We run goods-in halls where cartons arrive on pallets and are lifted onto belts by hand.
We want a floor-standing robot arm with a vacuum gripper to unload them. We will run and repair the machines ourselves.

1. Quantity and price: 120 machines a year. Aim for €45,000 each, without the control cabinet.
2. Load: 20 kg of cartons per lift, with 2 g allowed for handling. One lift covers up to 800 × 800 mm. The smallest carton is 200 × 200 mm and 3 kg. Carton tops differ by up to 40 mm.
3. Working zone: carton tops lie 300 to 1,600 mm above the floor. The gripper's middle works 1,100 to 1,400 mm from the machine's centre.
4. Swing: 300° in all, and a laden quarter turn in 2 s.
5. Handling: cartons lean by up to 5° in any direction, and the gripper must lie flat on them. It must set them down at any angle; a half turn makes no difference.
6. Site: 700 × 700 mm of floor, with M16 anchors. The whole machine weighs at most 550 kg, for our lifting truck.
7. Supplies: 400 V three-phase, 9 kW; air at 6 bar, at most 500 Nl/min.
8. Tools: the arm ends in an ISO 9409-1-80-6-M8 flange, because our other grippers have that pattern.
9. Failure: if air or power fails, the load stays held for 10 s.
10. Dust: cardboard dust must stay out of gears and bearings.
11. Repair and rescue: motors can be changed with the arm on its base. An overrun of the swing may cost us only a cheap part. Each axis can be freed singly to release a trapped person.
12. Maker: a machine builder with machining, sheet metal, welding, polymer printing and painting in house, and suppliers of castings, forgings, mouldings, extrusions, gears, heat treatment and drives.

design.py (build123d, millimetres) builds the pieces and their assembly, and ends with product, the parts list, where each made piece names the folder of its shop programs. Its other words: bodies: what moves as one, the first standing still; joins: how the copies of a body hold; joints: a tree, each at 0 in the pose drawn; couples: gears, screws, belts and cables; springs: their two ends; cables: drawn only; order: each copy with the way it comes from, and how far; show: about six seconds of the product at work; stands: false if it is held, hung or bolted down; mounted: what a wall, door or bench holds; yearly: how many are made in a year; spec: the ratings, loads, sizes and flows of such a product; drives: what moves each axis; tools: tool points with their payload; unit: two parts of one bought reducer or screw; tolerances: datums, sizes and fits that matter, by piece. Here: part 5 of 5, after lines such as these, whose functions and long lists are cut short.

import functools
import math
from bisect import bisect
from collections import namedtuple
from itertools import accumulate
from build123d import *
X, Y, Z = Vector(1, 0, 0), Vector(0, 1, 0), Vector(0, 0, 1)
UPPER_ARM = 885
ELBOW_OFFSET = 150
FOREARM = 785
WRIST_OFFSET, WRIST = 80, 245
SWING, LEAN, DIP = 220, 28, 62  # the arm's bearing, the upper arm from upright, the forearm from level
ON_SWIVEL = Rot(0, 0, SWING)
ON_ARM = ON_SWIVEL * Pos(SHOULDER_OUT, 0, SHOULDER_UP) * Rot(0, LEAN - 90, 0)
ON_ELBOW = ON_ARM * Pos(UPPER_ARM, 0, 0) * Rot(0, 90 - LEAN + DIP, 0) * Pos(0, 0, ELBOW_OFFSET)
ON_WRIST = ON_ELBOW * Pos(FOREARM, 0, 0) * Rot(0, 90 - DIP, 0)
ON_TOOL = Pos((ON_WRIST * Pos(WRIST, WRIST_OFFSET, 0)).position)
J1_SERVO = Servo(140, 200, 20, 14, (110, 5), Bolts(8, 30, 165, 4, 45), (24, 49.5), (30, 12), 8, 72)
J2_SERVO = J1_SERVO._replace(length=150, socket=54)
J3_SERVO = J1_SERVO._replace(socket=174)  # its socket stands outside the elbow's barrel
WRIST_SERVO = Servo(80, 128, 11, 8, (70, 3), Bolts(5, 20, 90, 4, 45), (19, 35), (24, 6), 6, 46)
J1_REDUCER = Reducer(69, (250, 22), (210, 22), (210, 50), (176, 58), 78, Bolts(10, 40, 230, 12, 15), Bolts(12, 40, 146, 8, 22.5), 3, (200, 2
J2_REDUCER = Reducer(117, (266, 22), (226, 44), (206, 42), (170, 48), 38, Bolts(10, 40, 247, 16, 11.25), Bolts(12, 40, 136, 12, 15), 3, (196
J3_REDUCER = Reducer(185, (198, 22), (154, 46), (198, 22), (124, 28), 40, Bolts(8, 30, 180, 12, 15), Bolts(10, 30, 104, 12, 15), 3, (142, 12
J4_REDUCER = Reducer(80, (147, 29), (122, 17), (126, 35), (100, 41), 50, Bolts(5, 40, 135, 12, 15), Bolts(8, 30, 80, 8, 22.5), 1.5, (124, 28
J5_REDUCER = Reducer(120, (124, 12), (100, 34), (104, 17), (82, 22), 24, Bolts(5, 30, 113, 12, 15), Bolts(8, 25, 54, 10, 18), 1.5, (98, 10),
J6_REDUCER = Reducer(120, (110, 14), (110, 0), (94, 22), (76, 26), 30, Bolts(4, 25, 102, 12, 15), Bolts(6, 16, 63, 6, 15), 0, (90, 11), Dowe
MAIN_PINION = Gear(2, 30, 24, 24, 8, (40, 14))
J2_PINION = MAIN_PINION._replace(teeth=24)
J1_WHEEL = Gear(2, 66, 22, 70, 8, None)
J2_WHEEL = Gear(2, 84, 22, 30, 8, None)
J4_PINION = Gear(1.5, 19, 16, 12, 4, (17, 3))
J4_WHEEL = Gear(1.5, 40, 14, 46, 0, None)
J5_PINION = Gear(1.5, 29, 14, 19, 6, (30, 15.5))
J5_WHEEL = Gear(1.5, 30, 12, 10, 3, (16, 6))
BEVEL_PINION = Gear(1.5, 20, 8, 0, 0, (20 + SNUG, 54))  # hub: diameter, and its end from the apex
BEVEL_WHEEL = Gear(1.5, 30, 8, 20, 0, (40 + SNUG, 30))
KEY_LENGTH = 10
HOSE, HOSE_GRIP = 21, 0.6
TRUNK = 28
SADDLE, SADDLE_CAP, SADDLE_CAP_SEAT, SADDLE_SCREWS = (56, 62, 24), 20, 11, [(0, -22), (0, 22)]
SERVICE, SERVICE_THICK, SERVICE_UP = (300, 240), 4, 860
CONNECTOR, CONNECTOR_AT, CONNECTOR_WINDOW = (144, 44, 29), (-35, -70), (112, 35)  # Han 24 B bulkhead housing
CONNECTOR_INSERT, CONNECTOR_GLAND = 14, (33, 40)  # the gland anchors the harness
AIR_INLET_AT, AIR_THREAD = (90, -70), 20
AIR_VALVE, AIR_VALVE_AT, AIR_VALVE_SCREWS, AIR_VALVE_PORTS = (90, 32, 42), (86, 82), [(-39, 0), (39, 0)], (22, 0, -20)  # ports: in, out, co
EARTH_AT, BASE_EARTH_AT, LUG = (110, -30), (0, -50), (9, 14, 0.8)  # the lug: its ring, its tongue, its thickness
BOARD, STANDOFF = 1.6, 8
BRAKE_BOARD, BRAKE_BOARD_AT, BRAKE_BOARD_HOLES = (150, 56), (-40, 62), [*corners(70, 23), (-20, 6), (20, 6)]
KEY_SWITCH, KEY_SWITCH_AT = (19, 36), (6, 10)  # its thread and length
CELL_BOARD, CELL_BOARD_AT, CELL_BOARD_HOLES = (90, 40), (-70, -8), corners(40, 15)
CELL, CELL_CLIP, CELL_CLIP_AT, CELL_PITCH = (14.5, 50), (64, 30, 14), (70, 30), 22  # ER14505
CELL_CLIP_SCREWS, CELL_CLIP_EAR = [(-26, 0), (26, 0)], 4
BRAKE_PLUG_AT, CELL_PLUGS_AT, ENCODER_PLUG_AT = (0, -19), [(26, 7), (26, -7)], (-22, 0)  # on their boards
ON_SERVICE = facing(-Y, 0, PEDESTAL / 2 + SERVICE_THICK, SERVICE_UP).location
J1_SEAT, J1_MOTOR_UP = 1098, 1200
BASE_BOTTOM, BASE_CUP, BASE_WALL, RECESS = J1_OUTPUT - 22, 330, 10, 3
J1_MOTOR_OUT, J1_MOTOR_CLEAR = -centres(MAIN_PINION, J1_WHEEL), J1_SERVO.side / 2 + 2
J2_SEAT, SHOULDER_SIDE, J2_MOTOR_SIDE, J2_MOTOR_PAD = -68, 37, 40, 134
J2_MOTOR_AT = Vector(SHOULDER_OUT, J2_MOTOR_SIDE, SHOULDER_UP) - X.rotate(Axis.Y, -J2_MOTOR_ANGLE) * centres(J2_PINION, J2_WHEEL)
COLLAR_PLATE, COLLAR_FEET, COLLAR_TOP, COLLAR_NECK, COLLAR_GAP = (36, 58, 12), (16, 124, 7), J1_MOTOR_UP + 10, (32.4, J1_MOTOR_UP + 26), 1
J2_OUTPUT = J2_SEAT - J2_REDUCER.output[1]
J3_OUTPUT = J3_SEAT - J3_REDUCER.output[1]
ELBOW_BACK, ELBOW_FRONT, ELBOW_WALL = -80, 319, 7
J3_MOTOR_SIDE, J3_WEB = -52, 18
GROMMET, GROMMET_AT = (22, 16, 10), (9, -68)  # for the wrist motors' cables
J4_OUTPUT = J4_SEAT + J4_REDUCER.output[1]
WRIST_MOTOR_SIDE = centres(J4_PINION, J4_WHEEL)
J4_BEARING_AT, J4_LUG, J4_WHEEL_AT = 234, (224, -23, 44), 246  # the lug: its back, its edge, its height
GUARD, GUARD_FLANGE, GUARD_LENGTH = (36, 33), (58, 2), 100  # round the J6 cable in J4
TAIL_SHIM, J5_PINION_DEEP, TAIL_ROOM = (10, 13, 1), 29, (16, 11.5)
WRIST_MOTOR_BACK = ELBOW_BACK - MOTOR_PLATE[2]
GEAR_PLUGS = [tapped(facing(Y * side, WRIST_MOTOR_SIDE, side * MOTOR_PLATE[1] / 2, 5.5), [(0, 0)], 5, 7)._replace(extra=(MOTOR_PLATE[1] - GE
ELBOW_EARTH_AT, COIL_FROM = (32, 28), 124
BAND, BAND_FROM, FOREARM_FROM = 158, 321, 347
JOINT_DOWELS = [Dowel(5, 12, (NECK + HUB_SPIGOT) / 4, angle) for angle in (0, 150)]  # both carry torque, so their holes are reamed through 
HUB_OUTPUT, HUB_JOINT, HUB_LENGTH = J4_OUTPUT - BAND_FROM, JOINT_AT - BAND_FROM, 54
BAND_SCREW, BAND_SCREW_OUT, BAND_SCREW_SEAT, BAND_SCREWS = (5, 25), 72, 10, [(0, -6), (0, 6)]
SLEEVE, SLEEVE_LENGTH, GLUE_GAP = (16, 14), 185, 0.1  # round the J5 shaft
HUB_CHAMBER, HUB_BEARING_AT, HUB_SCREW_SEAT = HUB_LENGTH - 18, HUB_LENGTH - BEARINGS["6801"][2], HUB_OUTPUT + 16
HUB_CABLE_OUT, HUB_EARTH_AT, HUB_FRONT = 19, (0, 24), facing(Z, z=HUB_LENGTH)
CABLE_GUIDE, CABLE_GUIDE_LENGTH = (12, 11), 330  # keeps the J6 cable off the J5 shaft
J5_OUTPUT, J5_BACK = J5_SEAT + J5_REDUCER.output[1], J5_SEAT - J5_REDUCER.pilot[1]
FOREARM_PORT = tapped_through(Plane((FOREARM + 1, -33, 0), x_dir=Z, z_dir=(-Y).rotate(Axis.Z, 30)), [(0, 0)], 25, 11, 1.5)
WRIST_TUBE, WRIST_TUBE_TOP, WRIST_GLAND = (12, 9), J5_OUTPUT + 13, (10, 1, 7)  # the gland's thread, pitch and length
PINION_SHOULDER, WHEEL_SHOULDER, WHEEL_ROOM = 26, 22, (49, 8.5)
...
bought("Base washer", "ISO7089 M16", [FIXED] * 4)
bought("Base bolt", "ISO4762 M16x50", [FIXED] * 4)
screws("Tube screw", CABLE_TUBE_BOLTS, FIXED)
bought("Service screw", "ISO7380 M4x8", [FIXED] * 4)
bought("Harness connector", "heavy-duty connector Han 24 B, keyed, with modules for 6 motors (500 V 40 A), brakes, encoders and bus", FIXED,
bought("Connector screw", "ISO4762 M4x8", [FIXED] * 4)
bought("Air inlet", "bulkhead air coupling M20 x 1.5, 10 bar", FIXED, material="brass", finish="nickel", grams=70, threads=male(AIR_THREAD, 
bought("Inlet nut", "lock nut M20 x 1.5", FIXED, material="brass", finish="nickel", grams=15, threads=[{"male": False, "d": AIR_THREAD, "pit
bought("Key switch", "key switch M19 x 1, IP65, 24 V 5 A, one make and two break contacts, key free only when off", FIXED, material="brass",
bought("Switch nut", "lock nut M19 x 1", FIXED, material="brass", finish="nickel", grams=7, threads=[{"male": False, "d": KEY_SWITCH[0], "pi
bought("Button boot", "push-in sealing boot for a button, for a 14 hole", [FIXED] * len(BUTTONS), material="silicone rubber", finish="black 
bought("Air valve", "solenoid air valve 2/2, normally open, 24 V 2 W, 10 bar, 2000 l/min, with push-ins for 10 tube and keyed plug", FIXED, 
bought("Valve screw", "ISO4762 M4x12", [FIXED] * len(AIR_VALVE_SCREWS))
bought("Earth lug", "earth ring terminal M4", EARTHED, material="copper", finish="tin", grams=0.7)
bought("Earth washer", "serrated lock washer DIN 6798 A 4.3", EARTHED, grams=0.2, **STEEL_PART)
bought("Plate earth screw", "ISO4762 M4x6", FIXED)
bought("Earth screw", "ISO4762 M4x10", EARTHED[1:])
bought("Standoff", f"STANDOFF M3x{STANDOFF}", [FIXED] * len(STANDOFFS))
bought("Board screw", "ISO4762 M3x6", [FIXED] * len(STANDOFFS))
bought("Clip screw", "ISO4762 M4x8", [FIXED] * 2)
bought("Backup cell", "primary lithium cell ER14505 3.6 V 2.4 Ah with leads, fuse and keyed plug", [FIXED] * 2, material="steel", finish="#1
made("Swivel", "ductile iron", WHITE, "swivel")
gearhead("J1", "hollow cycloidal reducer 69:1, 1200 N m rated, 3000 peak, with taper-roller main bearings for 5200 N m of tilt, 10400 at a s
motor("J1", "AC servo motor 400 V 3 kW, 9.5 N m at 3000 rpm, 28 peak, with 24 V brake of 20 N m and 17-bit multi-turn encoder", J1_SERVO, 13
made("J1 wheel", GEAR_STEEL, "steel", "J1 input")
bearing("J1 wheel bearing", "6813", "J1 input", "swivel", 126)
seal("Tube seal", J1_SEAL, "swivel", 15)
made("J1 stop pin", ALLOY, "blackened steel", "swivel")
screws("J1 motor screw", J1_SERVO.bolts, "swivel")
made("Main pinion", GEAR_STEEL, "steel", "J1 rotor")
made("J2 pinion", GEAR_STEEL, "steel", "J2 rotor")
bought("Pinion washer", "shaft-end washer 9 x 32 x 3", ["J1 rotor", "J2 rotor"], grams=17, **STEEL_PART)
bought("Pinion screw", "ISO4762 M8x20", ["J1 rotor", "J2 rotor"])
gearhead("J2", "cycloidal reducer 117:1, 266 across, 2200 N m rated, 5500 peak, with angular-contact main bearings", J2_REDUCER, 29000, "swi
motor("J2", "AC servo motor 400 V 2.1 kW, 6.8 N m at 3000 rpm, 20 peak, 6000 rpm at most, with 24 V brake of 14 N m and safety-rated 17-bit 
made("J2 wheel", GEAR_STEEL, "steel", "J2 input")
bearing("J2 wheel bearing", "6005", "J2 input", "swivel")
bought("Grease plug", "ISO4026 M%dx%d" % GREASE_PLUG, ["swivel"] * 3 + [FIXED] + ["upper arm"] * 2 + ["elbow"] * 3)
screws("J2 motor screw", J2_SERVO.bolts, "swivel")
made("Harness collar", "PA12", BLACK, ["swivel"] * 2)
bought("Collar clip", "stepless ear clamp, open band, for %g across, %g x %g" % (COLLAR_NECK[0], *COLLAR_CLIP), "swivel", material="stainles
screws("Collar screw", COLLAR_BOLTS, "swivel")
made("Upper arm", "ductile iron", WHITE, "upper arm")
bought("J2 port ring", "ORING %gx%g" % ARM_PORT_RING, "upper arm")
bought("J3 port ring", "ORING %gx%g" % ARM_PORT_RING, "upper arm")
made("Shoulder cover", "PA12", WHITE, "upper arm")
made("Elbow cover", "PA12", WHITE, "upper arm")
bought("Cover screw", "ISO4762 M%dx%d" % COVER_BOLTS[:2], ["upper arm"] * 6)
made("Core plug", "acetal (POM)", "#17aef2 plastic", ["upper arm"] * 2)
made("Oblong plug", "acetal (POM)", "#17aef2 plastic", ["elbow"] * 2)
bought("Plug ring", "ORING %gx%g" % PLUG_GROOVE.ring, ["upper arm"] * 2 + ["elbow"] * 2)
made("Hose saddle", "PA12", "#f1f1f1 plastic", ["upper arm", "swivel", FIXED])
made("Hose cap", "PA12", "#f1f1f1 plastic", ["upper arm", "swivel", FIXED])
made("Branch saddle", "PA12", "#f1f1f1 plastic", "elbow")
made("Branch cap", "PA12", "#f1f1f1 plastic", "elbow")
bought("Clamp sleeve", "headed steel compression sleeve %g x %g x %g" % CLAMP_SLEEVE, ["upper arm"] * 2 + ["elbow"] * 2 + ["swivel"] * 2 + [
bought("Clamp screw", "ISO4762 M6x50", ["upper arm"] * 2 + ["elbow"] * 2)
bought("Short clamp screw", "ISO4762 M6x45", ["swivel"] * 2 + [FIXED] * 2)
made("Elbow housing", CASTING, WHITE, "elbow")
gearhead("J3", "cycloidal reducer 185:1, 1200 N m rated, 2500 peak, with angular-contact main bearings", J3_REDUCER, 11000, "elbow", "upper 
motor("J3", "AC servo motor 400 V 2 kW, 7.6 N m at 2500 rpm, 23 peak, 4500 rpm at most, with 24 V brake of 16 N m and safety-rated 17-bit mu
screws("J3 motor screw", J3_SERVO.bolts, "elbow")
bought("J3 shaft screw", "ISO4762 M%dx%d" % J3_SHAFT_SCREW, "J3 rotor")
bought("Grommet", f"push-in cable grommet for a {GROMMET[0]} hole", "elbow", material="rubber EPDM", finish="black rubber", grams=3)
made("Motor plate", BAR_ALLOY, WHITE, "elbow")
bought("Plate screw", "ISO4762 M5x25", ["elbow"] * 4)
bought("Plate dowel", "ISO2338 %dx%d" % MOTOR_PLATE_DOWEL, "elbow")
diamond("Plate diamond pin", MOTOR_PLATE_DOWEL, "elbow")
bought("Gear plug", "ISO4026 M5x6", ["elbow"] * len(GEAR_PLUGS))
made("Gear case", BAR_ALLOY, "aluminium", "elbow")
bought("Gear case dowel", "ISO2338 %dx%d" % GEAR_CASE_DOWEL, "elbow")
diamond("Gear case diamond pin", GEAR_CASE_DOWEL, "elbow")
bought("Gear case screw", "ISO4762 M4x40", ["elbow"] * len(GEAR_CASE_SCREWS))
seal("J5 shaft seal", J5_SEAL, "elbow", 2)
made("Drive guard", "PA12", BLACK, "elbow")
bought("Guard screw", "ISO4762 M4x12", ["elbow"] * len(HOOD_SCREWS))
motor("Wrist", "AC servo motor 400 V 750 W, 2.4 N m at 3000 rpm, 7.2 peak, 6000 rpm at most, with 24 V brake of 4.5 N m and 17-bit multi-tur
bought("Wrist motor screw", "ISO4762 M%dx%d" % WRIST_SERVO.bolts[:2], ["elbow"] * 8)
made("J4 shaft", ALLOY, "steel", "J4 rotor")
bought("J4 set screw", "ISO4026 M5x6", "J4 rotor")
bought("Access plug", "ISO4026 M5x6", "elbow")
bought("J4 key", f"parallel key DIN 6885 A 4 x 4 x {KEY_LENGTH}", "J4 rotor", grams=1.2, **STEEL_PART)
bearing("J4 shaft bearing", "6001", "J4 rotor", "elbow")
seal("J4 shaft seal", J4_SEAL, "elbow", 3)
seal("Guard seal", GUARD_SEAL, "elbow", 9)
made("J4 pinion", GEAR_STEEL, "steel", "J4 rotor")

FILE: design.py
bought("J4 pinion washer", "shaft-end washer 4.3 x 18 x 1.5", "J4 rotor", grams=3, **STEEL_PART)
bought("J4 pinion screw", "ISO4762 M4x10", "J4 rotor")
gearhead("J4", "hollow built-in strain wave reducer, 147 across its circular spline, 80:1, 370 N m continuous, 675 peak, with a double-row crossed-roller bearing for 1440 N m of tilt, 6000 at rest", J4_REDUCER, 5500, "elbow", "forearm", "J4 input", "crossed roller")
made("J4 wheel", GEAR_STEEL, "steel", "J4 input")

made("Forearm hub", BAR_ALLOY, "aluminium", "forearm")
made("Guard tube", "steel C45", "steel", "forearm")
made("Shaft sleeve", "stainless steel 304", "stainless steel", "forearm")
made("Cable guide", "stainless steel 304", "stainless steel", "forearm")
bearing("Middle bearing", "6801", "J5 shaft", "forearm")
made("J5 pinion", GEAR_STEEL, "steel", "J5 rotor")
bought("J5 pinion washer", "shaft-end washer 5.5 x 25 x 2", "J5 rotor", grams=7, **STEEL_PART)
bought("J5 pinion screw", "ISO4762 M5x12", "J5 rotor")
made("J5 shaft", ALLOY, "steel", "J5 shaft")
bought("J5 key", f"parallel key DIN 6885 A 3 x 3 x {KEY_LENGTH}", "J5 shaft", grams=0.7, **STEEL_PART)
made("J5 wheel", GEAR_STEEL, "steel", "J5 shaft")
bought("J5 shim", "shim ring DIN 988 %g x %g x %g" % TAIL_SHIM, ["J5 shaft"] * 2, grams=0.4, **STEEL_PART)
bearing("J5 wheel bearing", "6900", "J5 shaft", "elbow")
bearing("Tail bearing", "6900", "J5 shaft", "elbow")
bought("Tail washer", "wide washer ISO 7093 4.3 x 12 x 1", "J5 shaft", grams=0.8, **STEEL_PART)
bought("Tail screw", "ISO4762 M4x10", "J5 shaft")
made("Forearm", CASTING, WHITE, "forearm")
bought("Forearm dowel", "ISO2338 %dx%d" % JOINT_DOWELS[0][:2], ["forearm"] * len(JOINT_DOWELS))
made("Forearm clamp", BAR_ALLOY, BLUE, ["forearm"] * 2)
bought("Forearm screw", "ISO4762 M%dx%d" % BAND_SCREW, ["forearm"] * 2 * len(BAND_SCREWS))
bought("Port plug", "flush screw plug M25 x 1.5", "forearm", material="PA6", finish="#f1f1f1 plastic", grams=4, threads=male(FOREARM_PORT.d, FOREARM_PORT.pitch, 7))
made("Wrist ring", BAR_ALLOY, BLUE, "forearm")
gearhead("J5", "hollow built-in strain wave reducer, 124 across its circular spline, 120:1, 280 N m continuous, 460 peak, with crossed rollers for 310 N m of tilt, 1500 at rest", J5_REDUCER, 2400, "forearm", "wrist", "J5 input", "crossed roller", *J5_REAR_HOLES)
bought("Bevel wheel", "hardened bevel gear, module 1.5, 30 teeth, bore 20, with ground hub 40", "J5 input", grams=135, **STEEL_PART)
bought("Bevel wheel shim", "shim ring DIN 988 20 x 28 x 0.5, or as the mesh asks", "J5 input", grams=1.2, **STEEL_PART)
bearing("Bevel wheel bearing", "6808", "J5 input", "forearm", 33)
bought("Bevel pinion", "hardened bevel gear, module 1.5, 20 teeth, with ground shank 20, thread M20 x 1 and splined socket 18 x 0.5", "J5 shaft", grams=85, **STEEL_PART,
       threads=[{"male": True, "d": PINION_SPACER[0], "pitch": NUT_PITCH, "from": [0, 0, -NUT_FROM], "to": [0, 0, -CARTRIDGE_END]}])
made("Bevel case", BAR_ALLOY, "aluminium", "forearm")
made("Pinion cartridge", "steel C45", "steel", "forearm")
bought("Cartridge shim", "laminated shim ring %g x %g x %g, peeled to set the mesh" % PINION_SHIM, "forearm", grams=2, **STEEL_PART)
bought("Cartridge screw", "ISO4762 M3x16", ["forearm"] * len(CARTRIDGE_SCREWS))
bearing("Bevel bearing", "71804", ["J5 shaft"] * 2, ["forearm"] * 2, 18, "angular-contact ball")
bought("Bearing spacer", "ground spacer ring %g x %g x %g, chosen for 60 N of preload" % PINION_SPACER, "J5 shaft", grams=6, **STEEL_PART)
made("Pinion nut", ALLOY, "steel", "J5 shaft")
seal("Pinion seal", PINION_SEAL, "forearm", 3)
seal("Wrist tube seal", WRIST_SEAL, "wrist", 2)
diamond("Bevel dowel", CASE_DOWEL[:2], "forearm")
bought("Bevel screw", "ISO4762 M4x20", ["forearm"] * len(CASE_SCREWS))
bought("Bevel plug", "ISO4026 M5x6", ["forearm"] * len(CASE_PLUGS.spots))

made("Wrist housing", CASTING, WHITE, "wrist")
made("Wrist tube", "stainless steel 304", "stainless steel", "forearm")
made("Lead cup", "PA12", BLACK, "wrist")
bought("Lead cup screw", "ISO10642 M4x20", ["wrist"] * len(LEAD_CUP_SCREWS))
made("Cable spool", BAR_ALLOY, "aluminium", "forearm")
bought("Wrist gland", "cable gland M10 x 1 with long thread, for 4 to 6.5 cable", "forearm", material="brass", finish="nickel", grams=11, threads=male(*WRIST_GLAND[:2], WRIST_GLAND[2]))
bought("J6 connector", "keyed hybrid plug and socket, 16 crimp contacts, 500 V 5 A, with latch and a cable clamp on each half", "forearm", material="PA6", finish=BLACK, grams=14)
bought("Socket screw", "ISO4762 M3x16", ["forearm"] * len(J6_SOCKET_SCREWS))
made("Wrist cap", BAR_ALLOY, BLUE, "wrist")
bought("Cap screw", "ISO7380 M%dx%d" % WRIST_CAP_BOLTS[:2], ["wrist"] * WRIST_CAP_BOLTS.count)
made("End shield", BAR_ALLOY, "#2a7fa8 paint", "wrist")
bearing("J6 bearing", "6900", "J6 rotor", "wrist")
for fixed, turning, sold_as, grams in (("J6 stator", "J6 rotor", "frameless servo motor kit 400 V 370 W, 70 across, 0.75 N m rated, 2.3 peak", (230, 110)),
                                       ("J6 brake", "J6 brake disc", "spring-applied brake 24 V 5 W, 1 N m", (110, 25)), ("J6 encoder", "J6 code disc", "17-bit multi-turn kit encoder 5 V", (15, 8))):
    bought(fixed, sold_as, "wrist", material="steel", finish="copper" if "stator" in fixed else "blackened steel", grams=grams[0])
    bought(turning, sold_as, "J6 rotor", grams=grams[1], **STEEL_PART)
screws("Brake screw", J6_BRAKE_BOLTS, "wrist")
made("Wrist drum", BAR_ALLOY, WHITE, "wrist")
screws("Drum screw", DRUM_BOLTS, "wrist")
made("J6 shaft", ALLOY, "steel", "J6 rotor")
bought("J6 key", f"parallel key DIN 6885 A 3 x 3 x {KEY_LENGTH}", "J6 rotor", grams=0.7, **STEEL_PART)
bought("Disc washer", "ISO7089 M3", "J6 rotor")
bought("Disc screw", "ISO4762 M3x6", "J6 rotor")
gearhead("J6", "flat strain wave reducer, 110 across, 120:1, 67 N m rated, 180 peak, sealed and greased, with keyed input and crossed rollers for 250 N m of tilt, 1400 at rest", J6_REDUCER, 1300, "wrist", TOOL, "J6 rotor", "crossed roller")
made("Tool flange", ALLOY, "nickel", TOOL)

made("Bridge", CASTING, BLUE, TOOL)
made("Centring ring", BAR_ALLOY, "aluminium", TOOL)
bought("Flange dowel", "ISO2338 %dx%d" % FLANGE_DOWEL, TOOL)
screws("Bridge screw", FLANGE_BOLTS, TOOL)
bought("Bus node", "fieldbus node IP67 24 V 2 A, 2 outputs, 2 inputs, keyed M12 sockets", TOOL, material="PA6", finish=BLACK, grams=190)
bought("Node screw", "ISO4762 M4x20", [TOOL] * 2)
made("Suction tray", BAR_ALLOY, WHITE, TOOL, TRAY_HOLES[0])
bought("Lid cord", "endless O-ring cord 3 across, 3974 long", TOOL, material="rubber NBR", finish="black rubber", grams=35)
bought("Post ring", "ORING %gx%g" % POST_RING, [TOOL] * len(POST_SEATS.spots))
made("Lid", "aluminium 5052-H32", WHITE, TOOL)
bought("Lid screw", "ISO7380 M4x10", [TOOL] * len(LID_SCREWS))
bought("Leg washer", "ISO7089 M10", [TOOL] * len(LEGS))
bought("Leg screw", "ISO4762 M10x45", [TOOL] * len(LEGS))
made("Ejector block", BAR_ALLOY, BLUE, TOOL)
bought("Block ring", "ORING %dx%d" % BLOCK_RING, TOOL)
bought("Check valve", "vacuum non-return valve cartridge 25 across, 1200 l/min, with NBR flap", TOOL, material="acetal (POM)", finish=BLACK, grams=10)
bought("Valve ring", "ORING %gx%g" % CHECK_GROOVE.ring, TOOL)
bought("Block washer", "ISO7089 M8", [TOOL] * len(BLOCK_SCREWS))
bought("Block screw", "ISO4762 M8x40", [TOOL] * len(BLOCK_SCREWS))
# The four ejectors use 420 Nl/min of air. From 6 bar the valve loses 0.05, 6.5 m of 10 x 7.5 tube 0.35 and the fittings 0.1, which leaves them 5.5.
# They draw 1120 l/min, 6.6 through each flow valve when no cup is covered; a valve shuts at 3.
for name, stages, flow_rate, grams in (("Ejector", "three", 360, 45), ("Short ejector", "two", 200, 32)):
    bought(name, f"{stages}-stage vacuum ejector cartridge, 5 to 6 bar, -75 kPa, {flow_rate} l/min, with its O-rings, filter and silencer", [TOOL] * len(EJECTORS),
           material="PA6", finish="#17aef2 plastic", grams=grams, threads=male(AIR_THREAD, 1.5, 10))
bought("Hose gland", "conduit gland M20 x 1.5 for 21 conduit, swivelling, with push-in for 10 tube", TOOL, material="PA6", finish=BLACK, grams=25, threads=male(AIR_THREAD, 1.5, 10))
bought("Pressure switch", "pressure switch 24 V, 1 to 10 bar, set to 5, M10 x 1", TOOL, material="stainless steel", finish="stainless steel", grams=55, threads=male(10, 1, 8))
made("Release bar", BAR_ALLOY, BLUE, TOOL)
bought("Port ring", "ORING %gx%g" % PORT_RING, [TOOL] * len(BAR_PORTS))
bought("Bar washer", "ISO7089 M6", [TOOL] * len(BAR_SCREWS))
bought("Bar screw", "ISO4762 M6x35", [TOOL] * len(BAR_SCREWS))
RELEASE_VALVE = "solenoid release valve 2/2, normally shut, 24 V 5 W, bore 11, with keyed plug"
bought("Release valve", RELEASE_VALVE, TOOL, material="aluminium", finish=GREY, grams=480, threads=male(16, 1.5, 8))
bought("Valve plug", RELEASE_VALVE, TOOL, material="PA6", finish=BLACK, grams=30)
bought("Vacuum switch", "vacuum switch 24 V, 0 to -100 kPa, M10 x 1", TOOL, material="stainless steel", finish="stainless steel", grams=55, threads=male(10, 1, 8))
PLUNGER = f"level compensator M12 x 1, {PLUNGER_STROKE} stroke, hollow, 3 to 10 N, with sealing washer"
SLIDER_AT = (0, -CUP_PITCH)
SLIDER, ROD_BODIES = CUP_SPOTS.index(SLIDER_AT) + 1, ["plunger" if spot == SLIDER_AT else TOOL for spot in CUP_SPOTS]
bought("Plunger guide", PLUNGER, [TOOL] * len(CUP_SPOTS), material="aluminium", finish="#e6e6e6 paint", grams=12, threads=male(*PLUNGER_THREAD, LID_THICK + TRAY_THICK))
bought("Plunger rod", PLUNGER, ROD_BODIES, material="aluminium", finish="#8d8d8d paint", grams=14)
bought("Plunger spring", PLUNGER, [TOOL] * len(CUP_SPOTS), material="spring steel", finish="stainless steel", grams=1.3)  # 24 coils, 115 long when free and 91 fitted
bought("Cup", "bellows suction cup 32 across", ROD_BODIES, material="rubber NBR", finish="#333333 rubber", grams=6)
bought("Flow valve", "self-closing vacuum valve M5, shuts at 3 l/min, with push-in for 6 tube", [TOOL] * len(CUP_SPOTS), material="PBT", finish="#e6e6e6 plastic", grams=3, threads=male(5, 0.8, LID_THICK))


def point(frame, *where):
    return list((frame * Pos(*where)).position)


def way(frame, *direction):
    return list(((frame * Pos(*direction)).position - frame.position).normalized())


def hinge(name, on, moves, frame, axis, limits=None):
    return {"name": name, "type": "hinge", "on": on, "moves": moves, "at": point(frame, 0, 0, 0), "axis": way(frame, *axis), **({"range": limits} if limits else {})}


def put(names, frame=Location(), direction=Z, travel=60):
    return {"put": every(*names.split(", ")) if isinstance(names, str) else names, "from": way(frame, *direction), "travel": travel}


def group(name, steps):
    return {"group": name, "steps": steps}


def reducer_parts(name):
    return [copy for piece, entry in pieces.items() if entry.get("bought") == pieces[f"{name} reducer case"]["bought"] for copy in every(piece)]


def motor_parts(name, number=1):
    return [f"{piece}-{number}" for piece, entry in pieces.items() if entry.get("bought") == pieces[f"{name} motor case"]["bought"]]


def geared(name, place, *steps):
    """A reducer whose input shaft comes loose: the steps fit its wheel on the bench, and it then slides in from behind."""
    shaft = every(f"{name} reducer input")
    return [group(f"{name} input", [put(shaft), *steps]),
            group(f"{name} gearhead", [put([copy for copy in reducer_parts(name) if copy not in shaft]), put([f"@{name} input"], place, -Z, 120)])]


def rings(name, number=1):
    return [f"{name} inner-{number}", f"{name} outer-{number}"]


def moved(names, *legs):
    """Straight moves (frame, direction, travel), from the place outward."""
    return {"put": names, "path": [[v * travel for v in way(frame, *direction)] for frame, direction, travel in legs]}


def grease_plugs(body, travel=20):
    return [put([copy], place, Z, travel) for copy, place in zip(every("Grease plug"), ON_GREASE_PLUGS) if copy in bodies[body]]


def main_motor(name, pinion, number, place):
    return [group(f"{name} motor", [put(motor_parts(name)), put(pinion, place), *(put([f"{part}-{number}"], place) for part in ("Pinion washer", "Pinion screw"))]),
            put([f"@{name} motor"], place, -Z, 120), put(f"{name} motor screw", place, -Z, 240)]


def core_plug(k):
    return [group(f"plug {k + 1}", [put([every("Core plug", "Oblong plug")[k]]), put([f"Plug ring-{k + 1}"], ON_PLUGS[k], -Z, 20)]), put([f"@plug {k + 1}"], ON_PLUGS[k], Z, 30)]


def clamp(k, name, number=1):
    return [*(put([f"{name} {part}-{number}"], ON_CLAMPS[k]) for part in ("saddle", "cap")), *(put(copies[2 * k:2 * k + 2], ON_CLAMPS[k]) for copies in (every("Clamp sleeve"), every("Clamp screw", "Short clamp screw")))]


def earth(k):
    return [put([copies[k]], ON_EARTHS[k], Z, 50) for copies in (every("Earth lug"), every("Earth washer"), every("Plate earth screw", "Earth screw"))]


def cable(d, *legs, finish="black rubber"):
    """Each leg: a body, its frame, and stops (x, y, z) or (x, y, z, heading) in that frame. Without a heading the cable runs on smoothly."""
    stops = [(body, Vector(point(frame, *stop[:3])), stop[3:] and way(frame, *stop[3])) for body, frame, *row in legs for stop in row]
    smooth = lambda k: list(((stops[k][1] - stops[k - 1][1]).normalized() + (stops[k + 1][1] - stops[k][1]).normalized()).normalized())
    return {"d": d, "finish": finish, "through": [[body, list(where), heading or smooth(k)] for k, (body, where, heading) in enumerate(stops)]}


def through_j1():
    """From its gland on the harness connector down to the clamp on the stay, and up the lined bore to the collar. Nothing slides: the 830 between clamp and collar take J1's twist, 205 degrees a metre."""
    return [(FIXED, ON_SERVICE, (*CONNECTOR_AT, CONNECTOR_GLAND[1], Z)), (FIXED, WORLD, (-35, 105, 680, -Z), (-150, 120, 315, -Z), (-75, 60, 220, Vector(5, -4))),
            (FIXED, ON_CLAMPS[3], (-SADDLE[0] / 2, 0, SADDLE[2], X), (SADDLE[0] / 2, 0, SADDLE[2], X)), (FIXED, WORLD, (0, 0, BASE_BOTTOM, Z)), ("swivel", ON_SWIVEL, (0, 0, COLLAR_NECK[1], Z))]


def conduit():
    """From the clamp on the turntable to the elbow's. Between turntable and arm 1085 are fast at both ends: their loop behind the J1 motor opens as J2 leans forward."""
    return [("swivel", ON_CLAMPS[2], (-SADDLE[0] / 2, 0, SADDLE[2], X), (SADDLE[0] / 2, 0, SADDLE[2], X)),
            ("swivel", ON_SWIVEL, (-156, -135, 1171), (-215, -149, 1236), (-202, -149, 1331), (-98, -128, 1397), (-17, -60, 1420), (71, -14, 1473)), ("upper arm", ON_ARM, (183, -62, 124), (284, -193, 116)),
            ("upper arm", ON_CLAMPS[0], (-SADDLE[0] / 2, 0, SADDLE[2], X), (SADDLE[0] / 2, 0, SADDLE[2], X)), ("upper arm", ON_ARM, (600, -195, 172), (787, -60, 212)),
            ("elbow", ON_ELBOW, (-172, 188, -120), (-152, 205, 10), (-30, 25, 100)), ("elbow", ON_CLAMPS[1], (-SADDLE[0] / 2, 0, SADDLE[2], X))]


def up_the_arm():
    """Through J1, in an arch from the collar to the conduit's foot, and inside the conduit."""
    return [*through_j1(), ("swivel", ON_SWIVEL, (-5, -25, 1274), (7, -89, 1288), (55, -120, 1252), (70, -119, 1196)), *conduit()]


def to_tool():
    """From the elbow's clamp to the gland on the ejector block, in a free loop that is 200 longer than their greatest distance."""
    return [("elbow", ON_CLAMPS[1], (SADDLE[0] / 2, 0, SADDLE[2], X)), ("elbow", ON_ELBOW, (310, -40, 170)), (TOOL, ON_LID, (-510, 280, 755), (-575, 240, 575), (*GLAND_TOP, -Z))]


def into_elbow(x, y):
    """Up the arm, and out of the conduit through the foot of the elbow's clamp."""
    return [*up_the_arm(), ("elbow", ON_CLAMPS[1], (x, y, -8, -Z))]


def coiled(x, side):
    """Six loose turns round the drive guard from x, which open and close as J4 turns; then through the guard tube, on its side toward +y or -y."""
    steps, pitch = 6 * 6 - 3 * (side > 0), 11
    on_helix = lambda x, r, degrees, lead: (*(X * x + Y.rotate(Axis.X, -degrees) * r), X * lead / math.tau - Z.rotate(Axis.X, -degrees) * r)
    turns = [on_helix(x + pitch * k / 6, 23, 60 * k, pitch) for k in range(steps + 1)]
    return [("elbow", ON_ELBOW, *turns, on_helix(196, 21, 60 * steps + 80, 70)),
            ("forearm", ON_ELBOW, *((x, side * (SLEEVE[0] + GUARD[1]) / 4, 0, X) for x in (J4_WHEEL_AT, J4_OUTPUT - 2)), (BAND_FROM + HUB_CHAMBER, side * HUB_CABLE_OUT, 0, X))]


def to_j6():
    """Through J4 and the cable guide; then at rest, round the bevel case and through the wrist tube and its gland to the connector under the cap."""
    return [*into_elbow(-4, 5), *coiled(COIL_FROM, -1),
            ("forearm", ON_ELBOW, (BAND_FROM + HUB_CHAMBER + CABLE_GUIDE_LENGTH, -HUB_CABLE_OUT, 0, X), (FOREARM - CARTRIDGE_END, -27, 0, X), (FOREARM - 24, -27, 0, X), (FOREARM, -3, 0, Y)),
            ("forearm", ON_SPOOL, (0, 0, SPOOL[1], Z))]


def wound(high):
    """From the J6 connector down to the spool, and round it in widening turns to the gap in the cup; high: the lead's place in the band."""
    (first, last), (start, end) = LEAD_COIL, LEAD_WRAP
    on_coil = lambda degrees, r, z: (*(X.rotate(Axis.Z, degrees) * r + Z * z), Y.rotate(Axis.Z, degrees))
    turns = [on_coil(degrees, first + (last - first) * (degrees - start) / (end - start), high) for degrees in range(start, end + 1, 60)]
    drop = 22 + 0.7 * high
    return [("forearm", ON_WELL, (J6_SOCKET[0] / 2, -16, drop, Vector(2, 1)), (first, 0, (drop + high) / 2, Vector(0, 3, -2)), turns[0]), ("wrist", ON_WELL, *turns[1:])]


def in_wrist(high, z, *last):
    """Out of the coil, and down the wrist housing, z beside its middle."""
    return [*wound(high), ("wrist", ON_WRIST, (60, WRIST_FLOOR + 16, z + 6, X), (112, 116, z), *last)]


def to_wrist_motor(x, side):
    """Down beside the drive guard, out by the grommet, and to a socket under a wrist motor."""
    y, z = GROMMET_AT[0] + side * 3.7, GROMMET_AT[1]
    return [*into_elbow(x, -5), ("elbow", ON_ELBOW, (66, 22 + side * 3.7, 14), (14, y + 4, -34), (-30, y, z, -X), (ELBOW_BACK - 5, y, z, -X), (-122, (y + side * WRIST_MOTOR_SIDE) / 2 + side * 5, -74),
                                 (WRIST_MOTOR_BACK - WRIST_SERVO.socket, side * WRIST_MOTOR_SIDE, -0.6 * WRIST_SERVO.side, Z))]


def to_node(y):
    """Under the bridge's arch to a socket of the bus node."""
    return (TOOL, ON_LID, (-BRIDGE[0] / 2, NODE_AT[1] + y, 108, X), (-BRIDGE[0] / 2 + 18, NODE_AT[1] + y, 108, X), (NODE_AT[0] - NODE[0] / 2, NODE_AT[1] + y, BRIDGE_HIGH - BRIDGE_DECK - NODE[2] + 8, X))


def on_service(d, start, end, rise, finish="black rubber"):
    """A short lead behind the service plate, in an arch."""
    return cable(d, (FIXED, ON_SERVICE, (*start, Z), ((start[0] + end[0]) / 2, (start[1] + end[1]) / 2, rise), (*end, -Z)), finish=finish)


def vacuum_loop(x, y):
    r, top = CUP_PITCH / 4, BRIDGE_HIGH + LOOP_TOP - LOOP / 2
    return cable(LOOP, (TOOL, ON_LID, (x, y, PLUNGER_HIGH + 12, Z), (x, y, top - r, Z), (x - r, y, top, -X), (x - 2 * r, y, top - r, -Z), (x - 2 * r, y, VALVE_HIGH, -Z)), finish="#e8e9f2 plastic")


WORLD = Location()
order = [
    put("Foot"), put("Post", travel=200), *(put([copy], turn, Y) for copy, turn in zip(every("Rail"), QUARTERS)), put("Harness stay"), put("Deck"),
    put("Base dowel"), group("base", [put("Base"), put("J1 output dowel")]), put(["@base"], travel=150), *earth(1), *grease_plugs(FIXED), put("J1 outlet ring"),
    put("Top cover"), put("Base washer"), put("Base bolt"),
    # No press bears on a reducer's bearings: the wheels and their bearings go onto the loose input shafts.
    *geared("J1", J1_CASE, put("J1 wheel"), put(rings("J1 wheel bearing"))), *geared("J2", J2_CASE, put("J2 wheel", J2_CASE, -Z), put(rings("J2 wheel bearing"), J2_CASE, -Z)),

    group("swivel", [put("Swivel"), put("Tube seal", J1_CASE, Z, 130), put(["@J1 gearhead"], J1_CASE, Z, 130), put("J1 case screw", J1_CASE), put("J1 stop pin", J1_CASE),
                     put(["@J2 gearhead"], J2_CASE, Z, 200), put("J2 case screw", J2_CASE, Z, 100),
                     *grease_plugs("swivel")]),
    put(["@swivel"], travel=150), put("J1 output screw", WORLD, -Z), group("tube", [put("Cable tube"), put("Tube ring", travel=170)]), put(["@tube"], WORLD, -Z, 200), put("Tube screw", WORLD, -Z),
    put("Tube liner", WORLD, -Z, 200), put("Stop finger", WORLD, -Z, 90), put("Finger screw", WORLD, -Z, 70),
    *main_motor("J1", "Main pinion", 1, J1_MOTOR), *main_motor("J2", "J2 pinion", 2, J2_MOTOR),
    group("upper arm", [put("Upper arm"), put("J2 output dowel, J3 output dowel", ON_ARM, Y)]),
    put("J2 port ring", ON_ARM, -Y), put(["@upper arm"], ON_ARM, -Y), put("J2 output screw", ON_ARM, -Y, 200),
    group("gear case", [put("Gear case"), put("J5 shaft seal", ON_ELBOW, -X), put(rings("J5 wheel bearing"), ON_ELBOW, -X), put("J5 shaft", ON_ELBOW, X), put(["J5 shim-2"], ON_ELBOW, -X),
                        moved(["J5 key-1"], (J5_LINE, X, 6), (ON_ELBOW, -X, 40)), *(put(part, ON_ELBOW, -X) for part in ("J5 wheel", ["J5 shim-1"], rings("Tail bearing"), "Tail washer", "Tail screw", "Gear case dowel, Gear case diamond pin")), *earth(2)]),
    group("J4 motor", [put(motor_parts("Wrist", 1)), put("J4 shaft", ON_ELBOW, X), put("J4 set screw", J4_ROTOR, -X)]),
    group("J5 motor", [put(motor_parts("Wrist", 2)), *(put(part, ON_ELBOW, X) for part in ("J5 pinion", "J5 pinion washer", "J5 pinion screw"))]),
    group("plate", [put("Motor plate"), put(["@gear case"], ON_ELBOW, X), put("Gear case screw", ON_ELBOW, X), put(["@J5 motor"], ON_ELBOW, -X), put(every("Wrist motor screw")[4:], ON_ELBOW, -X, 160),
                    *(put([copy], ON_PLATE, hole.face.z_dir, 20) for copy, hole in zip(every("Gear plug"), GEAR_PLUGS)), put("Drive guard", ON_ELBOW, X, 860), put("Guard screw", ON_ELBOW, X)]),
    *geared("J4", J4_CASE, put("J4 wheel", ON_ELBOW, -X)),
    group("hub", [put("Forearm hub"), put("J4 output dowel", ON_ELBOW, -X), put("Shaft sleeve", ON_ELBOW, -X, 80), put("Cable guide", ON_ELBOW, X), put(rings("Middle bearing"), ON_ELBOW, X), put("Guard tube", ON_ELBOW, -X, 160),
                  put("Forearm dowel", ON_HUB), *earth(3)]),
    group("elbow", [put("Elbow housing"), put(reducer_parts("J3"), J3_CASE, Z, 100), put("J3 case screw", J3_CASE), put(motor_parts("J3"), J3_MOTOR, -Z, 230), put("J3 motor screw", J3_MOTOR, -Z, 240), put("J3 shaft screw", J3_CASE),
                    put("J4 shaft seal, Guard seal", ON_ELBOW, X, 120), put(rings("J4 shaft bearing"), ON_ELBOW, X, 120), put("Plate dowel, Plate diamond pin", ON_ELBOW, -X), put(["@plate"], ON_ELBOW, -X, 900), put("Plate screw", ON_ELBOW, -X),
                    put(["@J4 motor"], ON_ELBOW, -X, 400), put(every("Wrist motor screw")[:4], ON_ELBOW, -X, 160),
                    moved(["J4 key-1"], (J4_ROTOR, X, 6), (ON_ELBOW, X, 120)),
                    *(put(part, ON_ELBOW, X, 120) for part in ("J4 pinion", "J4 pinion washer", "J4 pinion screw")),
                    put(["@J4 gearhead"], ON_ELBOW, X, 560), put("J4 case screw", ON_ELBOW, X), put(["@hub"], ON_ELBOW, X, 560), put("J4 output screw", ON_ELBOW, X, 80),
                    *grease_plugs("elbow"), put("Grommet", ON_ELBOW, -X, 15), put("Access plug", ON_ELBOW, -Y, 20)]),
    put("J3 port ring", ON_ARM, Y), put(["@elbow"], ON_ARM, Y), put("J3 output screw", ON_ARM, -Y, 150), *grease_plugs("upper arm", 150),
    group("cartridge", [put("Pinion cartridge"), put(rings("Bevel bearing"), ON_ELBOW, X), put("Bevel pinion", ON_ELBOW, X),
                        *(put(part, ON_ELBOW, -X) for part in ("Bearing spacer", rings("Bevel bearing", 2), "Pinion nut", "Pinion seal")), put("Cartridge shim", ON_ELBOW, X)]),
    group("bevel case", [put("Bevel case"), put(["@cartridge"], ON_ELBOW, -X), put("Cartridge screw", ON_ELBOW, -X), put("Wrist tube", ON_ELBOW, Y, 70), put("Bevel plug", ON_ELBOW, -Y), put("Bevel dowel", ON_ELBOW, Y)]),
    group("bevel wheel", [put("Bevel wheel"), put(rings("Bevel wheel bearing"), ON_ELBOW, Y)]),
    *geared("J5", J5_CASE, put("Bevel wheel shim", ON_ELBOW, -Y), put(["@bevel wheel"], ON_ELBOW, -Y)),
    group("J5 drive", [put(["@J5 gearhead"]), put("Wrist ring", ON_ELBOW, -Y, 110), put(["@bevel case"], ON_ELBOW, -Y, 130), put("Bevel screw", ON_ELBOW, -Y, 100)]),
    group("forearm", [put("Forearm"), moved(["@J5 drive"], (ON_ELBOW, Y, 38), (ON_ELBOW, X, 12), (ON_ELBOW, Y, 110)), put("J5 case screw", ON_ELBOW, Y)]),
    # The funnel leads the shaft's pointed nose in, and the spline finds its teeth as the J5 motor is turned a little.
    put(["@forearm"], ON_ELBOW, X, 450), *(put([copy], place, Y) for copy, place in zip(every("Forearm clamp"), ON_BAND)),
    *(put(every("Forearm screw")[2 * k:2 * k + 2], place, Y) for k, place in enumerate(ON_BAND)),
    group("wrist", [put("Wrist housing"), put("J5 output dowel", ON_WRIST, -Y), put("Wrist tube seal", ON_WRIST, -Y)]), put(["@wrist"], ON_WRIST, Y, 130), put("J5 output screw", ON_WRIST, Y, 80),
    # The J6 cable's crimped end is taken at the port, pushed up the wrist tube and through its gland, and latched into its socket.
    *earth(4), *(put(part, ON_WELL) for part in ("Lead cup", "Lead cup screw", "Cable spool", "Wrist gland", "J6 connector", "Socket screw")), put("Port plug", ON_ELBOW, FOREARM_PORT.face.z_dir, 20),
    # The J6 rotor is built and tried on the bench, with its bearing, brake and encoder.
    group("J6 rotor", [put("J6 shaft"), put("J6 rotor", ON_J6, -Z), put("J6 key", ON_J6, X, 20)]),
    group("shield", [put("End shield"), put(rings("J6 bearing"), ON_J6), put(["@J6 rotor"], ON_J6),
                     *(put(parts, ON_J6, -Z) for parts in ("J6 brake, J6 brake disc", "J6 encoder, J6 code disc", "Brake screw", "Disc washer", "Disc screw"))]),
    put(["@shield"], ON_J6), group("drum", [put("Wrist drum"), put("J6 stator", ON_J6, -Z)]), put(["@drum"], ON_J6), put("Drum screw", ON_J6, Z, 90), put("Wrist cap", ON_WRIST, Y), put("Cap screw", ON_WRIST, Y),
    group("flange", [put("Tool flange"), put("J6 output dowel", ON_J6, -Z), put("Flange dowel", ON_J6)]),
    put(reducer_parts("J6"), ON_J6), *(put(part, ON_J6) for part in ("J6 case screw", ["@flange"], "J6 output screw")),
    group("bridge", [put("Bridge"), put("Centring ring"), put("Bus node", WORLD, -Z, 170), put("Node screw", WORLD, -Z, 170)]), put(["@bridge"], ON_J6), put("Bridge screw", ON_J6, Z, 180),
    group("check valve", [put("Check valve"), put("Valve ring")]),
    group("block", [put("Ejector block"), put("Ejector, Short ejector", WORLD, X, 130), put("Hose gland"), put("Pressure switch", WORLD, Y), put(["@check valve"], WORLD, -Z), put("Block ring", WORLD, -Z)]),
    group("bar", [put("Release bar"), put("Release valve, Valve plug"), put("Vacuum switch"), put("Port ring", WORLD, -Z)]),
    group("vacuum plate", [put("Suction tray"), put("Lid cord"), put("Post ring"), put("Lid"), put("Lid screw"), put("Flow valve", travel=30), put(["@block"]), put(["@bar"]),
                           put("Block washer, Bar washer", WORLD, -Z), put("Block screw, Bar screw", WORLD, -Z), put("Plunger guide, Plunger rod, Plunger spring", travel=160), put("Cup", WORLD, -Z, 30)]),
    put(["@vacuum plate"], WORLD, -Z, 180), put("Leg washer", WORLD, -Z, 190), put("Leg screw", WORLD, -Z, 190),
    put("Shoulder cover, Elbow cover", ON_ARM, -Y, 160), put("Cover screw", ON_ARM, -Y, 160), *(step for k in range(len(ON_PLUGS)) for step in core_plug(k)), *clamp(0, "Hose"), *clamp(1, "Branch"),
    *clamp(2, "Hose", 2), *(put([copy], travel=200) for copy in every("Harness collar")), put("Collar clip", travel=200), put("Collar screw", travel=200), *clamp(3, "Hose", 3),
    group("back panel", [put("Back panel"), put("Clinch nut", ON_SERVICE)]),
    *(step for k, panel in enumerate(("Panel-1", "Panel-2", "@back panel", "Panel-3")) for step in (put([panel], ON_PANELS[k]), put(every("Panel screw")[8 * k:8 * k + 8], ON_PANELS[k]))),
    group("service", [put("Service plate"), put("Standoff", ON_SERVICE, -Z), *(put(part, ON_SERVICE, -Z) for part in ("Harness connector", "Connector screw", "Air inlet", "Key switch", "Button boot")), *earth(0),
                      *(put(part, ON_SERVICE) for part in ("Inlet nut", "Switch nut", "Air valve", "Valve screw", "Brake board", "Cell board", "Board screw", "Cell clip", "Clip screw")), put("Backup cell", ON_SERVICE, Z, 20)]),
    put(["@service"], ON_SERVICE, -Z), put("Service screw", ON_SERVICE, -Z)]

joins = [
    # fillet welds, 4 mm
    *([f"Post-{k}", other, "weld"] for k in range(1, 5) for other in (f"Foot-{k}", "Deck-1", f"Rail-{k}", f"Rail-{(k + 2) % 4 + 1}")),
    *(["Harness stay-1", rail, "weld"] for rail in ("Rail-2", "Rail-4")),
    # Nuts and standoffs clinch themselves into the sheet, and dowels are m6 in H7; all are drawn at their nominal size
    *([copy, host, "press"] for piece, host in (("Standoff", "Service plate-1"), ("Clinch nut", "Back panel-1"), ("Base dowel", "Deck-1"), ("Plate dowel", "Elbow housing-1"), ("Flange dowel", "Tool flange-1"),
                                              ("Forearm dowel", "Forearm hub-1"), ("Gear case dowel", "Gear case-1"), ("Bevel bearing inner", "Bevel pinion-1"), ("Bevel bearing outer", "Pinion cartridge-1"))
      for copy in every(piece)),
    *([f"{piece}-1", f"{host}-1", "press"] for piece, host in (
        ("Tube seal", "Swivel"), ("Grommet", "Elbow housing"), ("J1 wheel", "J1 reducer input"), ("J2 wheel", "J2 reducer input"), ("J4 wheel", "J4 reducer input"), ("Bevel wheel", "J5 reducer input"),
        ("J6 rotor", "J6 shaft"), ("J1 wheel bearing inner", "J1 reducer input"), ("J2 wheel bearing inner", "J2 reducer input"), ("Bevel wheel bearing inner", "Bevel wheel"),
        ("J4 shaft bearing outer", "Elbow housing"), ("Tail bearing outer", "Motor plate"),
        ("Middle bearing outer", "Forearm hub"), ("J6 bearing outer", "End shield"), ("J4 shaft seal", "Elbow housing"), ("Guard seal", "Elbow housing"),
        ("Pinion seal", "Pinion cartridge"), ("Wrist tube seal", "Wrist housing"), ("J5 wheel bearing outer", "Gear case"), ("J5 shaft seal", "Gear case"), ("Tube liner", "Cable tube"))),
    *([copy, "Service plate-1", "press"] for copy in every("Button boot")),
    *([copy, lip, "clamp"] for copy in every("Forearm clamp") for lip in ("Forearm hub-1", "Forearm-1")),
    *(["Collar clip-1", copy, "clamp"] for copy in every("Harness collar")),
    ["J6 stator-1", "Wrist drum-1", "press"],  # shrunk into the drum at 120 degrees
    # retaining compound
    *([f"{piece}-1", f"{host}-1", "glue"] for piece, host in (("Shaft sleeve", "Forearm hub"), ("Cable guide", "Forearm hub"), ("Wrist tube", "Bevel case"), ("Middle bearing inner", "J5 shaft"),
                                                             ("J6 bearing inner", "J6 shaft"), ("J1 stop pin", "Swivel"),
                                                             ("J1 wheel bearing outer", "Swivel"), ("J2 wheel bearing outer", "Swivel"), ("Bevel wheel bearing outer", "Bevel case"),
                                                             ("J1 output dowel", "Base"), ("J2 output dowel", "Upper arm"), ("J3 output dowel", "Upper arm"), ("J4 output dowel", "Forearm hub"),
                                                             ("J5 output dowel", "Wrist housing"), ("J6 output dowel", "Tool flange"),
                                                             ("Bevel dowel", "Bevel case"), ("Gear case diamond pin", "Gear case"), ("Plate diamond pin", "Elbow housing"))),
    *([copy, host, "press"] for copy, host in zip(every("Core plug", "Oblong plug"), ["Upper arm-1"] * 2 + ["Elbow housing-1"] * 2)),
    *([copy, "Cell clip-1", "snap"] for copy in every("Backup cell")),
    *([a, b, "press"] for a, b in zip(every("Cup"), every("Plunger rod")))]  # pushed over the rod's barb

# Rails. All but the 3.6 V and the air come from the cabinet, which is left out and holds their fuses, through the harness connector.
#   400 V three-phase from six amplifiers: J1 8 A rated and 24 peak, J2 and J3 6 and 18, J4 and J5 2.2 and 6.6, J6 1.1 and 3.3.
#   24 V 4 A for the brakes (J1 to J3 0.8 A each, J4 and J5 0.35, J6 0.2); 24 V 2 A for the tool and the air valve; 5 V 1 A for the encoders; 3.6 V from the cells; air at 6 bar.
# Drivers and cables. A motor's lead has no jacket: it is a braided sleeve, 0.4 thick, round loose ETFE cores for 600 V that bear 360 degrees of twist a metre.
# It holds three phases and earth, a brake pair (1.15 across each), a screened data pair (2.4) and two plain pairs (0.95 each) for 5 V and 3.6 V of backup. All but phases and earth take 9.4 mm2.
#   J1, J2: amplifiers 1 and 2, 4 x 1.5 mm2 (2.2 across), 24.6 mm2 in a lead 9 across, 47% full; from the collar to the motors' sockets.
#   J3: amplifier 3, 4 x 1 mm2 (1.9), 20.7 mm2 in 8, 51% full; in the conduit to the elbow's clamp, then inside the elbow and out along its motor.
#   J4, J5: amplifiers 4 and 5, 4 x 0.5 mm2 (1.45), 16 mm2 in 7, 53% full; the same way and out by the grommet.
#   J6: amplifier 6, 4 x 0.25 mm2 (1.15), 13.6 mm2 in 6, 64% full; through J4 and J5 to the connector under the wrist's cap; from there a coiled band to stator, encoder, brake and earth.
#   In J1 the six leads, the air line and the node's cable lie in one sleeve, 28 x 27, which they fill to 67%.
#   Brakes: the amplifiers' brake outputs. For rescue the key switch opens both stop channels and feeds the brake board, whose six buttons are dead without it; the arm is slung first.
#   Encoders: the amplifiers' inputs. The cell board feeds the six backup pairs, which are joined behind the harness connector.
#   Earth: a lead each to the service plate and the base; swivel, elbow and wrist through the earth cores of their motors; a lead of 2.5 mm2 from the elbow to the forearm.
#   Air valve: an output of the controller. Release valve: output 1 of the bus node. Vacuum switch: its input 1. Pressure switch, at the ejectors: its input 2.
#   The node's cable and the air line run in the conduit to the ejector block.
#   To grip, both valves are without current. To let go, the air valve stops the ejectors and the release valve vents the plate.
#   If the air fails, the check valve shuts in the plate's 14 l of vacuum, and the pressure switch has the controller set the cartons down.
#   The stop buttons at cabinet, gate and pendant cut all amplifiers in two channels and drop the brakes; the vacuum stays on.
PIN = lambda x, y=0: (CONNECTOR_AT[0] + x, CONNECTOR_AT[1] + y, CONNECTOR_INSERT)
BOARD_BACK, GLAND_TOP = STANDOFF + BOARD, (BLOCK_AT[0] + BLOCK_AIR, BLOCK_AT[1], BLOCK[6][1] + 12)
AIR_IN, AIR_OUT, AIR_COIL = ((AIR_VALVE_AT[0] + x, AIR_VALVE_AT[1], SERVICE_THICK + AIR_VALVE[2]) for x in AIR_VALVE_PORTS)
AIR_LINE, EARTH_LEAD = "#17aef2 plastic", "#9acd32 plastic"
LUG_END, BRAKE_PLUG = (0, 2.5 - LUG[1], LUG[2]), (BRAKE_BOARD_AT[0] - BRAKE_PLUG_AT[0], BRAKE_BOARD_AT[1] + BRAKE_PLUG_AT[1], BOARD_BACK)
cables = [
    cable(TRUNK, *through_j1()),
    cable(TRUNK, *conduit()),
    cable(HOSE, *to_tool()),
    cable(9, *through_j1(), ("swivel", ON_SWIVEL, (-8, -42, 1270, Vector(-1, -4)), (-50, -77, J1_MOTOR_UP + J1_SERVO.socket, -X), (J1_MOTOR_OUT + J1_SERVO.side / 8, -77, J1_MOTOR_UP + J1_SERVO.socket, -X))),
    cable(9, *through_j1(), ("swivel", ON_SWIVEL, (6, 42, J2_MOTOR_AT.Z, Vector(1, 6)), (J2_MOTOR_AT.X - 77, J2_MOTOR_SIDE + J2_SERVO.socket - J2_SERVO.side / 8, J2_MOTOR_AT.Z, Y))),
    cable(8, *into_elbow(4, 4), ("elbow", ON_ELBOW, (96, 14, 33), (34, 29, 8), (4, 28, -38), (0, 66, 77 - ELBOW_OFFSET, Y), (0, J3_MOTOR_SIDE + J3_SERVO.socket - J3_SERVO.side / 8, 77 - ELBOW_OFFSET, Y))),
    cable(7, *to_wrist_motor(-4, -1)),
    cable(7, *to_wrist_motor(4, 1)),
    cable(6, *to_j6()),
    cable(3, *in_wrist(21.8, 0, (134, 76, 0), (ENCODER_FROM + 2, WRIST_OFFSET - J6_LEADS_OUT, 0, X), (J6_STATOR_FROM, WRIST_OFFSET - J6_LEADS_OUT, 0, X))),
    cable(2.5, *in_wrist(18.9, 6, (ENCODER_FROM, WRIST_OFFSET + 2, 17, X))),
    cable(2.5, *in_wrist(16.3, 3, (ENCODER_FROM, WRIST_OFFSET - 2, 17, X))),
    cable(2.5, *in_wrist(13.7, -3, (ENCODER_FROM - 1, WRIST_OFFSET + 1, -22.6, X), (BRAKE_FROM + 8, WRIST_OFFSET, -22.4, X))),
    cable(1.5, *wound(11.5), ("wrist", ON_WELL, (38, -15, 11, X), (45, -7.5, 8.5, Y), (38, 0, 6, -X), (25, 0, 5, -X)), ("wrist", ON_EARTHS[4], (*LUG_END, Vector(3, 0, -2))), finish=EARTH_LEAD),
    cable(3.5, ("elbow", ON_EARTHS[2], (*LUG_END, Z)), ("elbow", ON_ELBOW, (40, 50, 32, X), (112, 40, 32)), *coiled(COIL_FROM + 5.5, 1),
          ("forearm", ON_HUB, (HUB_CABLE_OUT, 0, HUB_LENGTH + 4, Z), (16, 12, HUB_LENGTH + 17)), ("forearm", ON_EARTHS[3], (*LUG_END, -Z)), finish=EARTH_LEAD),
    cable(7, (TOOL, ON_BAR, (0, RELEASE_AT, BAR[2] + RELEASE[2] + RELEASE_PLUG[2], Z)), (TOOL, ON_LID, (-470, -140, 195), (-300, -105, 140)), to_node(1)),
    cable(4, (TOOL, ON_BAR, (0, SWITCH_AT, BAR[2] + 45, Z)), (TOOL, ON_LID, (-500, 180, 106), (-330, 90, 106), (-260, -30, 108)), to_node(20)),
    cable(4, (TOOL, ON_BLOCK * PRESSURE_PORT.face.location, (0, 0, 45, Z)), (TOOL, ON_LID, (-465, 135, 124), (-340, 80, 120), (-255, -40, 116)), to_node(14)),
    cable(5, (TOOL, ON_LID, (GLAND_TOP[0], GLAND_TOP[1] + 17, GLAND_TOP[2] - 3, Y), (-460, 85, 135), (-350, 60, 112), (-255, -60, 110)), to_node(8)),
    cable(5, *up_the_arm(), *to_tool()),
    on_service(10, (*AIR_INLET_AT, 18), AIR_IN, 110, AIR_LINE),
    on_service(10, AIR_OUT, PIN(24, -10), 120, AIR_LINE),
    cable(10, *up_the_arm(), *to_tool(), finish=AIR_LINE),
    on_service(4, PIN(25, 10), AIR_COIL, 85),
    on_service(6, PIN(-18, 10), BRAKE_PLUG, 62),
    on_service(5, PIN(16, 12), (KEY_SWITCH_AT[0] + 3, KEY_SWITCH_AT[1] - 3, KEY_SWITCH[1]), 62),
    on_service(3, (KEY_SWITCH_AT[0] - 3, KEY_SWITCH_AT[1] + 3, KEY_SWITCH[1]), BRAKE_PLUG, 52),
    on_service(3, PIN(-48, 10), (CELL_BOARD_AT[0] + ENCODER_PLUG_AT[0], CELL_BOARD_AT[1] + ENCODER_PLUG_AT[1], BOARD_BACK), 38),
    on_service(4, PIN(48, 10), (EARTH_AT[0], EARTH_AT[1] - LUG[1] + 2.5, SERVICE_THICK + LUG[2]), 55, EARTH_LEAD),
    cable(4, (FIXED, ON_SERVICE, (*PIN(48, -10), Z), (10, -20, 160)), (FIXED, ON_EARTHS[1], (*LUG_END, -Z)), finish=EARTH_LEAD),
    *(cable(2.5, (FIXED, ON_SERVICE, (CELL_CLIP_AT[0] + side * CELL_PITCH / 2, CELL_CLIP_AT[1] - CELL[1] / 2, SERVICE_THICK + CELL_CLIP_EAR + CELL[0] / 2, -Y), (10, CELL_BOARD_AT[1] + y - 9, 30),
                 (CELL_BOARD_AT[0] + x, CELL_BOARD_AT[1] + y, BOARD_BACK, -Z)), finish="#c0281e plastic") for side, (x, y) in zip((-1, 1), CELL_PLUGS_AT)),
    *(vacuum_loop(x, y) for x, y in CUP_SPOTS)]

product = {
    "name": "Six-axis depalletizing arm with vacuum plate",
    "yearly": 120,

    "pieces": pieces,
    "bodies": bodies,
    "joins": joins,
    "tolerances": {"together": [["Forearm hub", "Forearm"]]},
    # The ranges of J4 to J6 are the bare arm's; those of J2 and J3 are safety-rated limits in the controller. Only J1 has a stop; the controller keeps the others in range, and the arm and plate clear of pedestal and floor.
    # With this plate and its conduit on, the controller's tool limits hold J4 to 45 degrees and J6 to 100 each way, which lays a carton at any bearing.
    "joints": [
        hinge("J1", FIXED, "swivel", up(J1_SEAT), Z, [J1_MIDDLE - 170, J1_MIDDLE + 170]),
        hinge("J2", "swivel", "upper arm", ON_ARM * Pos(0, J2_OUTPUT), Y, [-10 - LEAN, 90 - LEAN]),
        hinge("J3", "upper arm", "elbow", ON_ARM * Pos(UPPER_ARM, J3_OUTPUT), Y, [-60 - (DIP - LEAN), 50 - (DIP - LEAN)]),
        hinge("J4", "elbow", "forearm", ON_ELBOW * Pos(J4_OUTPUT, 0), X, [-360, 360]),
        hinge("J5", "forearm", "wrist", ON_WRIST * Pos(0, J5_OUTPUT), Y, [-125 - WRIST_BEND, 125 - WRIST_BEND]),
        hinge("J6", "wrist", TOOL, ON_FLANGE, -Z, [-360, 360]),
        hinge("J1 input", "swivel", "J1 input", J1_INPUT, -Z), hinge("J1 rotor", "swivel", "J1 rotor", J1_ROTOR, -Z),
        hinge("J2 input", "swivel", "J2 input", J2_INPUT, -Z), hinge("J2 rotor", "swivel", "J2 rotor", J2_ROTOR, -Z),
        hinge("J3 rotor", "elbow", "J3 rotor", J3_MOTOR, -Z),
        hinge("J4 input", "elbow", "J4 input", J4_INPUT, Z), hinge("J4 rotor", "elbow", "J4 rotor", J4_ROTOR, Z),
        hinge("J5 input", "forearm", "J5 input", J5_CASE, Z), hinge("J5 shaft", "forearm", "J5 shaft", J5_LINE * up(FOREARM - PINION_SHOULDER), Z), hinge("J5 rotor", "elbow", "J5 rotor", J5_ROTOR, Z),
        hinge("J6 rotor", "wrist", "J6 rotor", J6_CASE, -Z),
        {"name": "plunger", "type": "slide", "on": TOOL, "moves": "plunger", "at": point(ON_LID, *SLIDER_AT, 0), "axis": way(ON_LID, *Z), "range": [0, PLUNGER_STROKE]}],
    "springs": [{"copy": f"Plunger spring-{SLIDER}", "from": ["plunger", point(ON_LID, *SLIDER_AT, SPRING_ENDS[0])], "to": [TOOL, point(ON_LID, *SLIDER_AT, SPRING_ENDS[1])]}],
    "couples": [
        *({"follows": f"{axis} {body}", "drive": axis, "ratio": sign * reducer.ratio, "between": [f"{axis} reducer input-1", f"{axis} reducer output-1"], "unit": True}
          for axis, body, sign, reducer in (("J1", "input", 1, J1_REDUCER), ("J2", "input", -1, J2_REDUCER), ("J3", "rotor", 1, J3_REDUCER), ("J4", "input", -1, J4_REDUCER), ("J5", "input", -1, J5_REDUCER), ("J6", "rotor", -1, J6_REDUCER))),
        {"follows": "J1 rotor", "drive": "J1 input", "ratio": -J1_WHEEL.teeth / MAIN_PINION.teeth, "between": ["Main pinion-1", "J1 wheel-1"]},
        {"follows": "J2 rotor", "drive": "J2 input", "ratio": -J2_WHEEL.teeth / J2_PINION.teeth, "between": ["J2 pinion-1", "J2 wheel-1"]},
        {"follows": "J4 rotor", "drive": "J4 input", "ratio": -J4_WHEEL.teeth / J4_PINION.teeth, "between": ["J4 pinion-1", "J4 wheel-1"]},
        {"follows": "J5 shaft", "drive": "J5 input", "ratio": BEVEL_WHEEL.teeth / BEVEL_PINION.teeth, "between": ["Bevel pinion-1", "Bevel wheel-1"]},
        # The J5 shaft turns with the forearm as well as in it, so the controller adds J4's angle, by the same ratio, to its motor's.
        {"follows": "J5 rotor", "drive": "J5 shaft", "ratio": -J5_WHEEL.teeth / J5_PINION.teeth, "between": ["J5 pinion-1", "J5 wheel-1"]}],
    # At these speeds the motors turn at 2100, 5660, 3210, 5950, 5370 and 5180 rpm.
    "drives": [
        {"joint": "J1", "by": ["J1 stator-1", "J1 rotor-1"], "rated": 1150, "peak": 3000, "speed": 83, "brake": True},
        {"joint": "J2", "by": ["J2 stator-1", "J2 rotor-1"], "rated": 2200, "peak": 4000, "speed": 83, "brake": True},
        {"joint": "J3", "by": ["J3 stator-1", "J3 rotor-1"], "rated": 1100, "peak": 2500, "speed": 104, "brake": True},
        {"joint": "J4", "by": ["Wrist stator-1", "Wrist rotor-1"], "rated": 300, "peak": 675, "speed": 212, "brake": True},
        {"joint": "J5", "by": ["Wrist stator-2", "Wrist rotor-2"], "rated": 280, "peak": 460, "speed": 173, "brake": True, "with": "J4"},
        {"joint": "J6", "by": ["J6 stator-1", "J6 rotor-1"], "rated": 67, "peak": 180, "speed": 259, "brake": True}],
    "tools": [{"on": "Suction tray-1", "at": point(ON_TOOL, 0, 0, CUP_LIPS), "payload_kg": 20}],  # cartons; with the gripper, 60 kg at the flange
    "cables": cables,
    "order": order,
    "stands": False,
    "mounted": every("Foot"),
    "show": [
        {"move": {"J1": 40, "J2": 2, "J3": -14, "J5": 12, "J6": -40}, "seconds": 1},
        {"move": {"J1": 85, "J2": 2, "J3": -6, "J5": 4, "J6": -85}, "seconds": 1},
        {"move": {"J2": 27, "J3": -4, "J5": -23}, "seconds": 1},
        {"move": {"J2": -8, "J3": -28, "J5": 36}, "seconds": 1},
        {"move": {"J1": -45, "J4": 15, "J6": 45}, "seconds": 1.4},
        {"move": {"J2": 18, "J3": 0, "J4": 0, "J5": -18}, "seconds": 1},
        {"move": {"J1": 0, "J2": 0, "J3": 0, "J5": 0, "J6": 0}, "seconds": 1}],
    "spec": {"grams": 470000, "volts": 400, "watts": 9000, "mates": [["Tool flange-1", "PCD 80"]],
             "flows": [{"of": "air", "bar": 6, "in": point(ON_BLOCK * BLOCK_TOP.location, 0, 0, 10), "out": point(ON_BLOCK * BLOCK_NOSE.location, *EJECTORS[0], 4), "bore": 3}],
             "loads": [{"on": "Suction tray-1", "newtons": 400, "way": [0, 0, -1]}]},  # 20 kg of cartons at 2 g
}
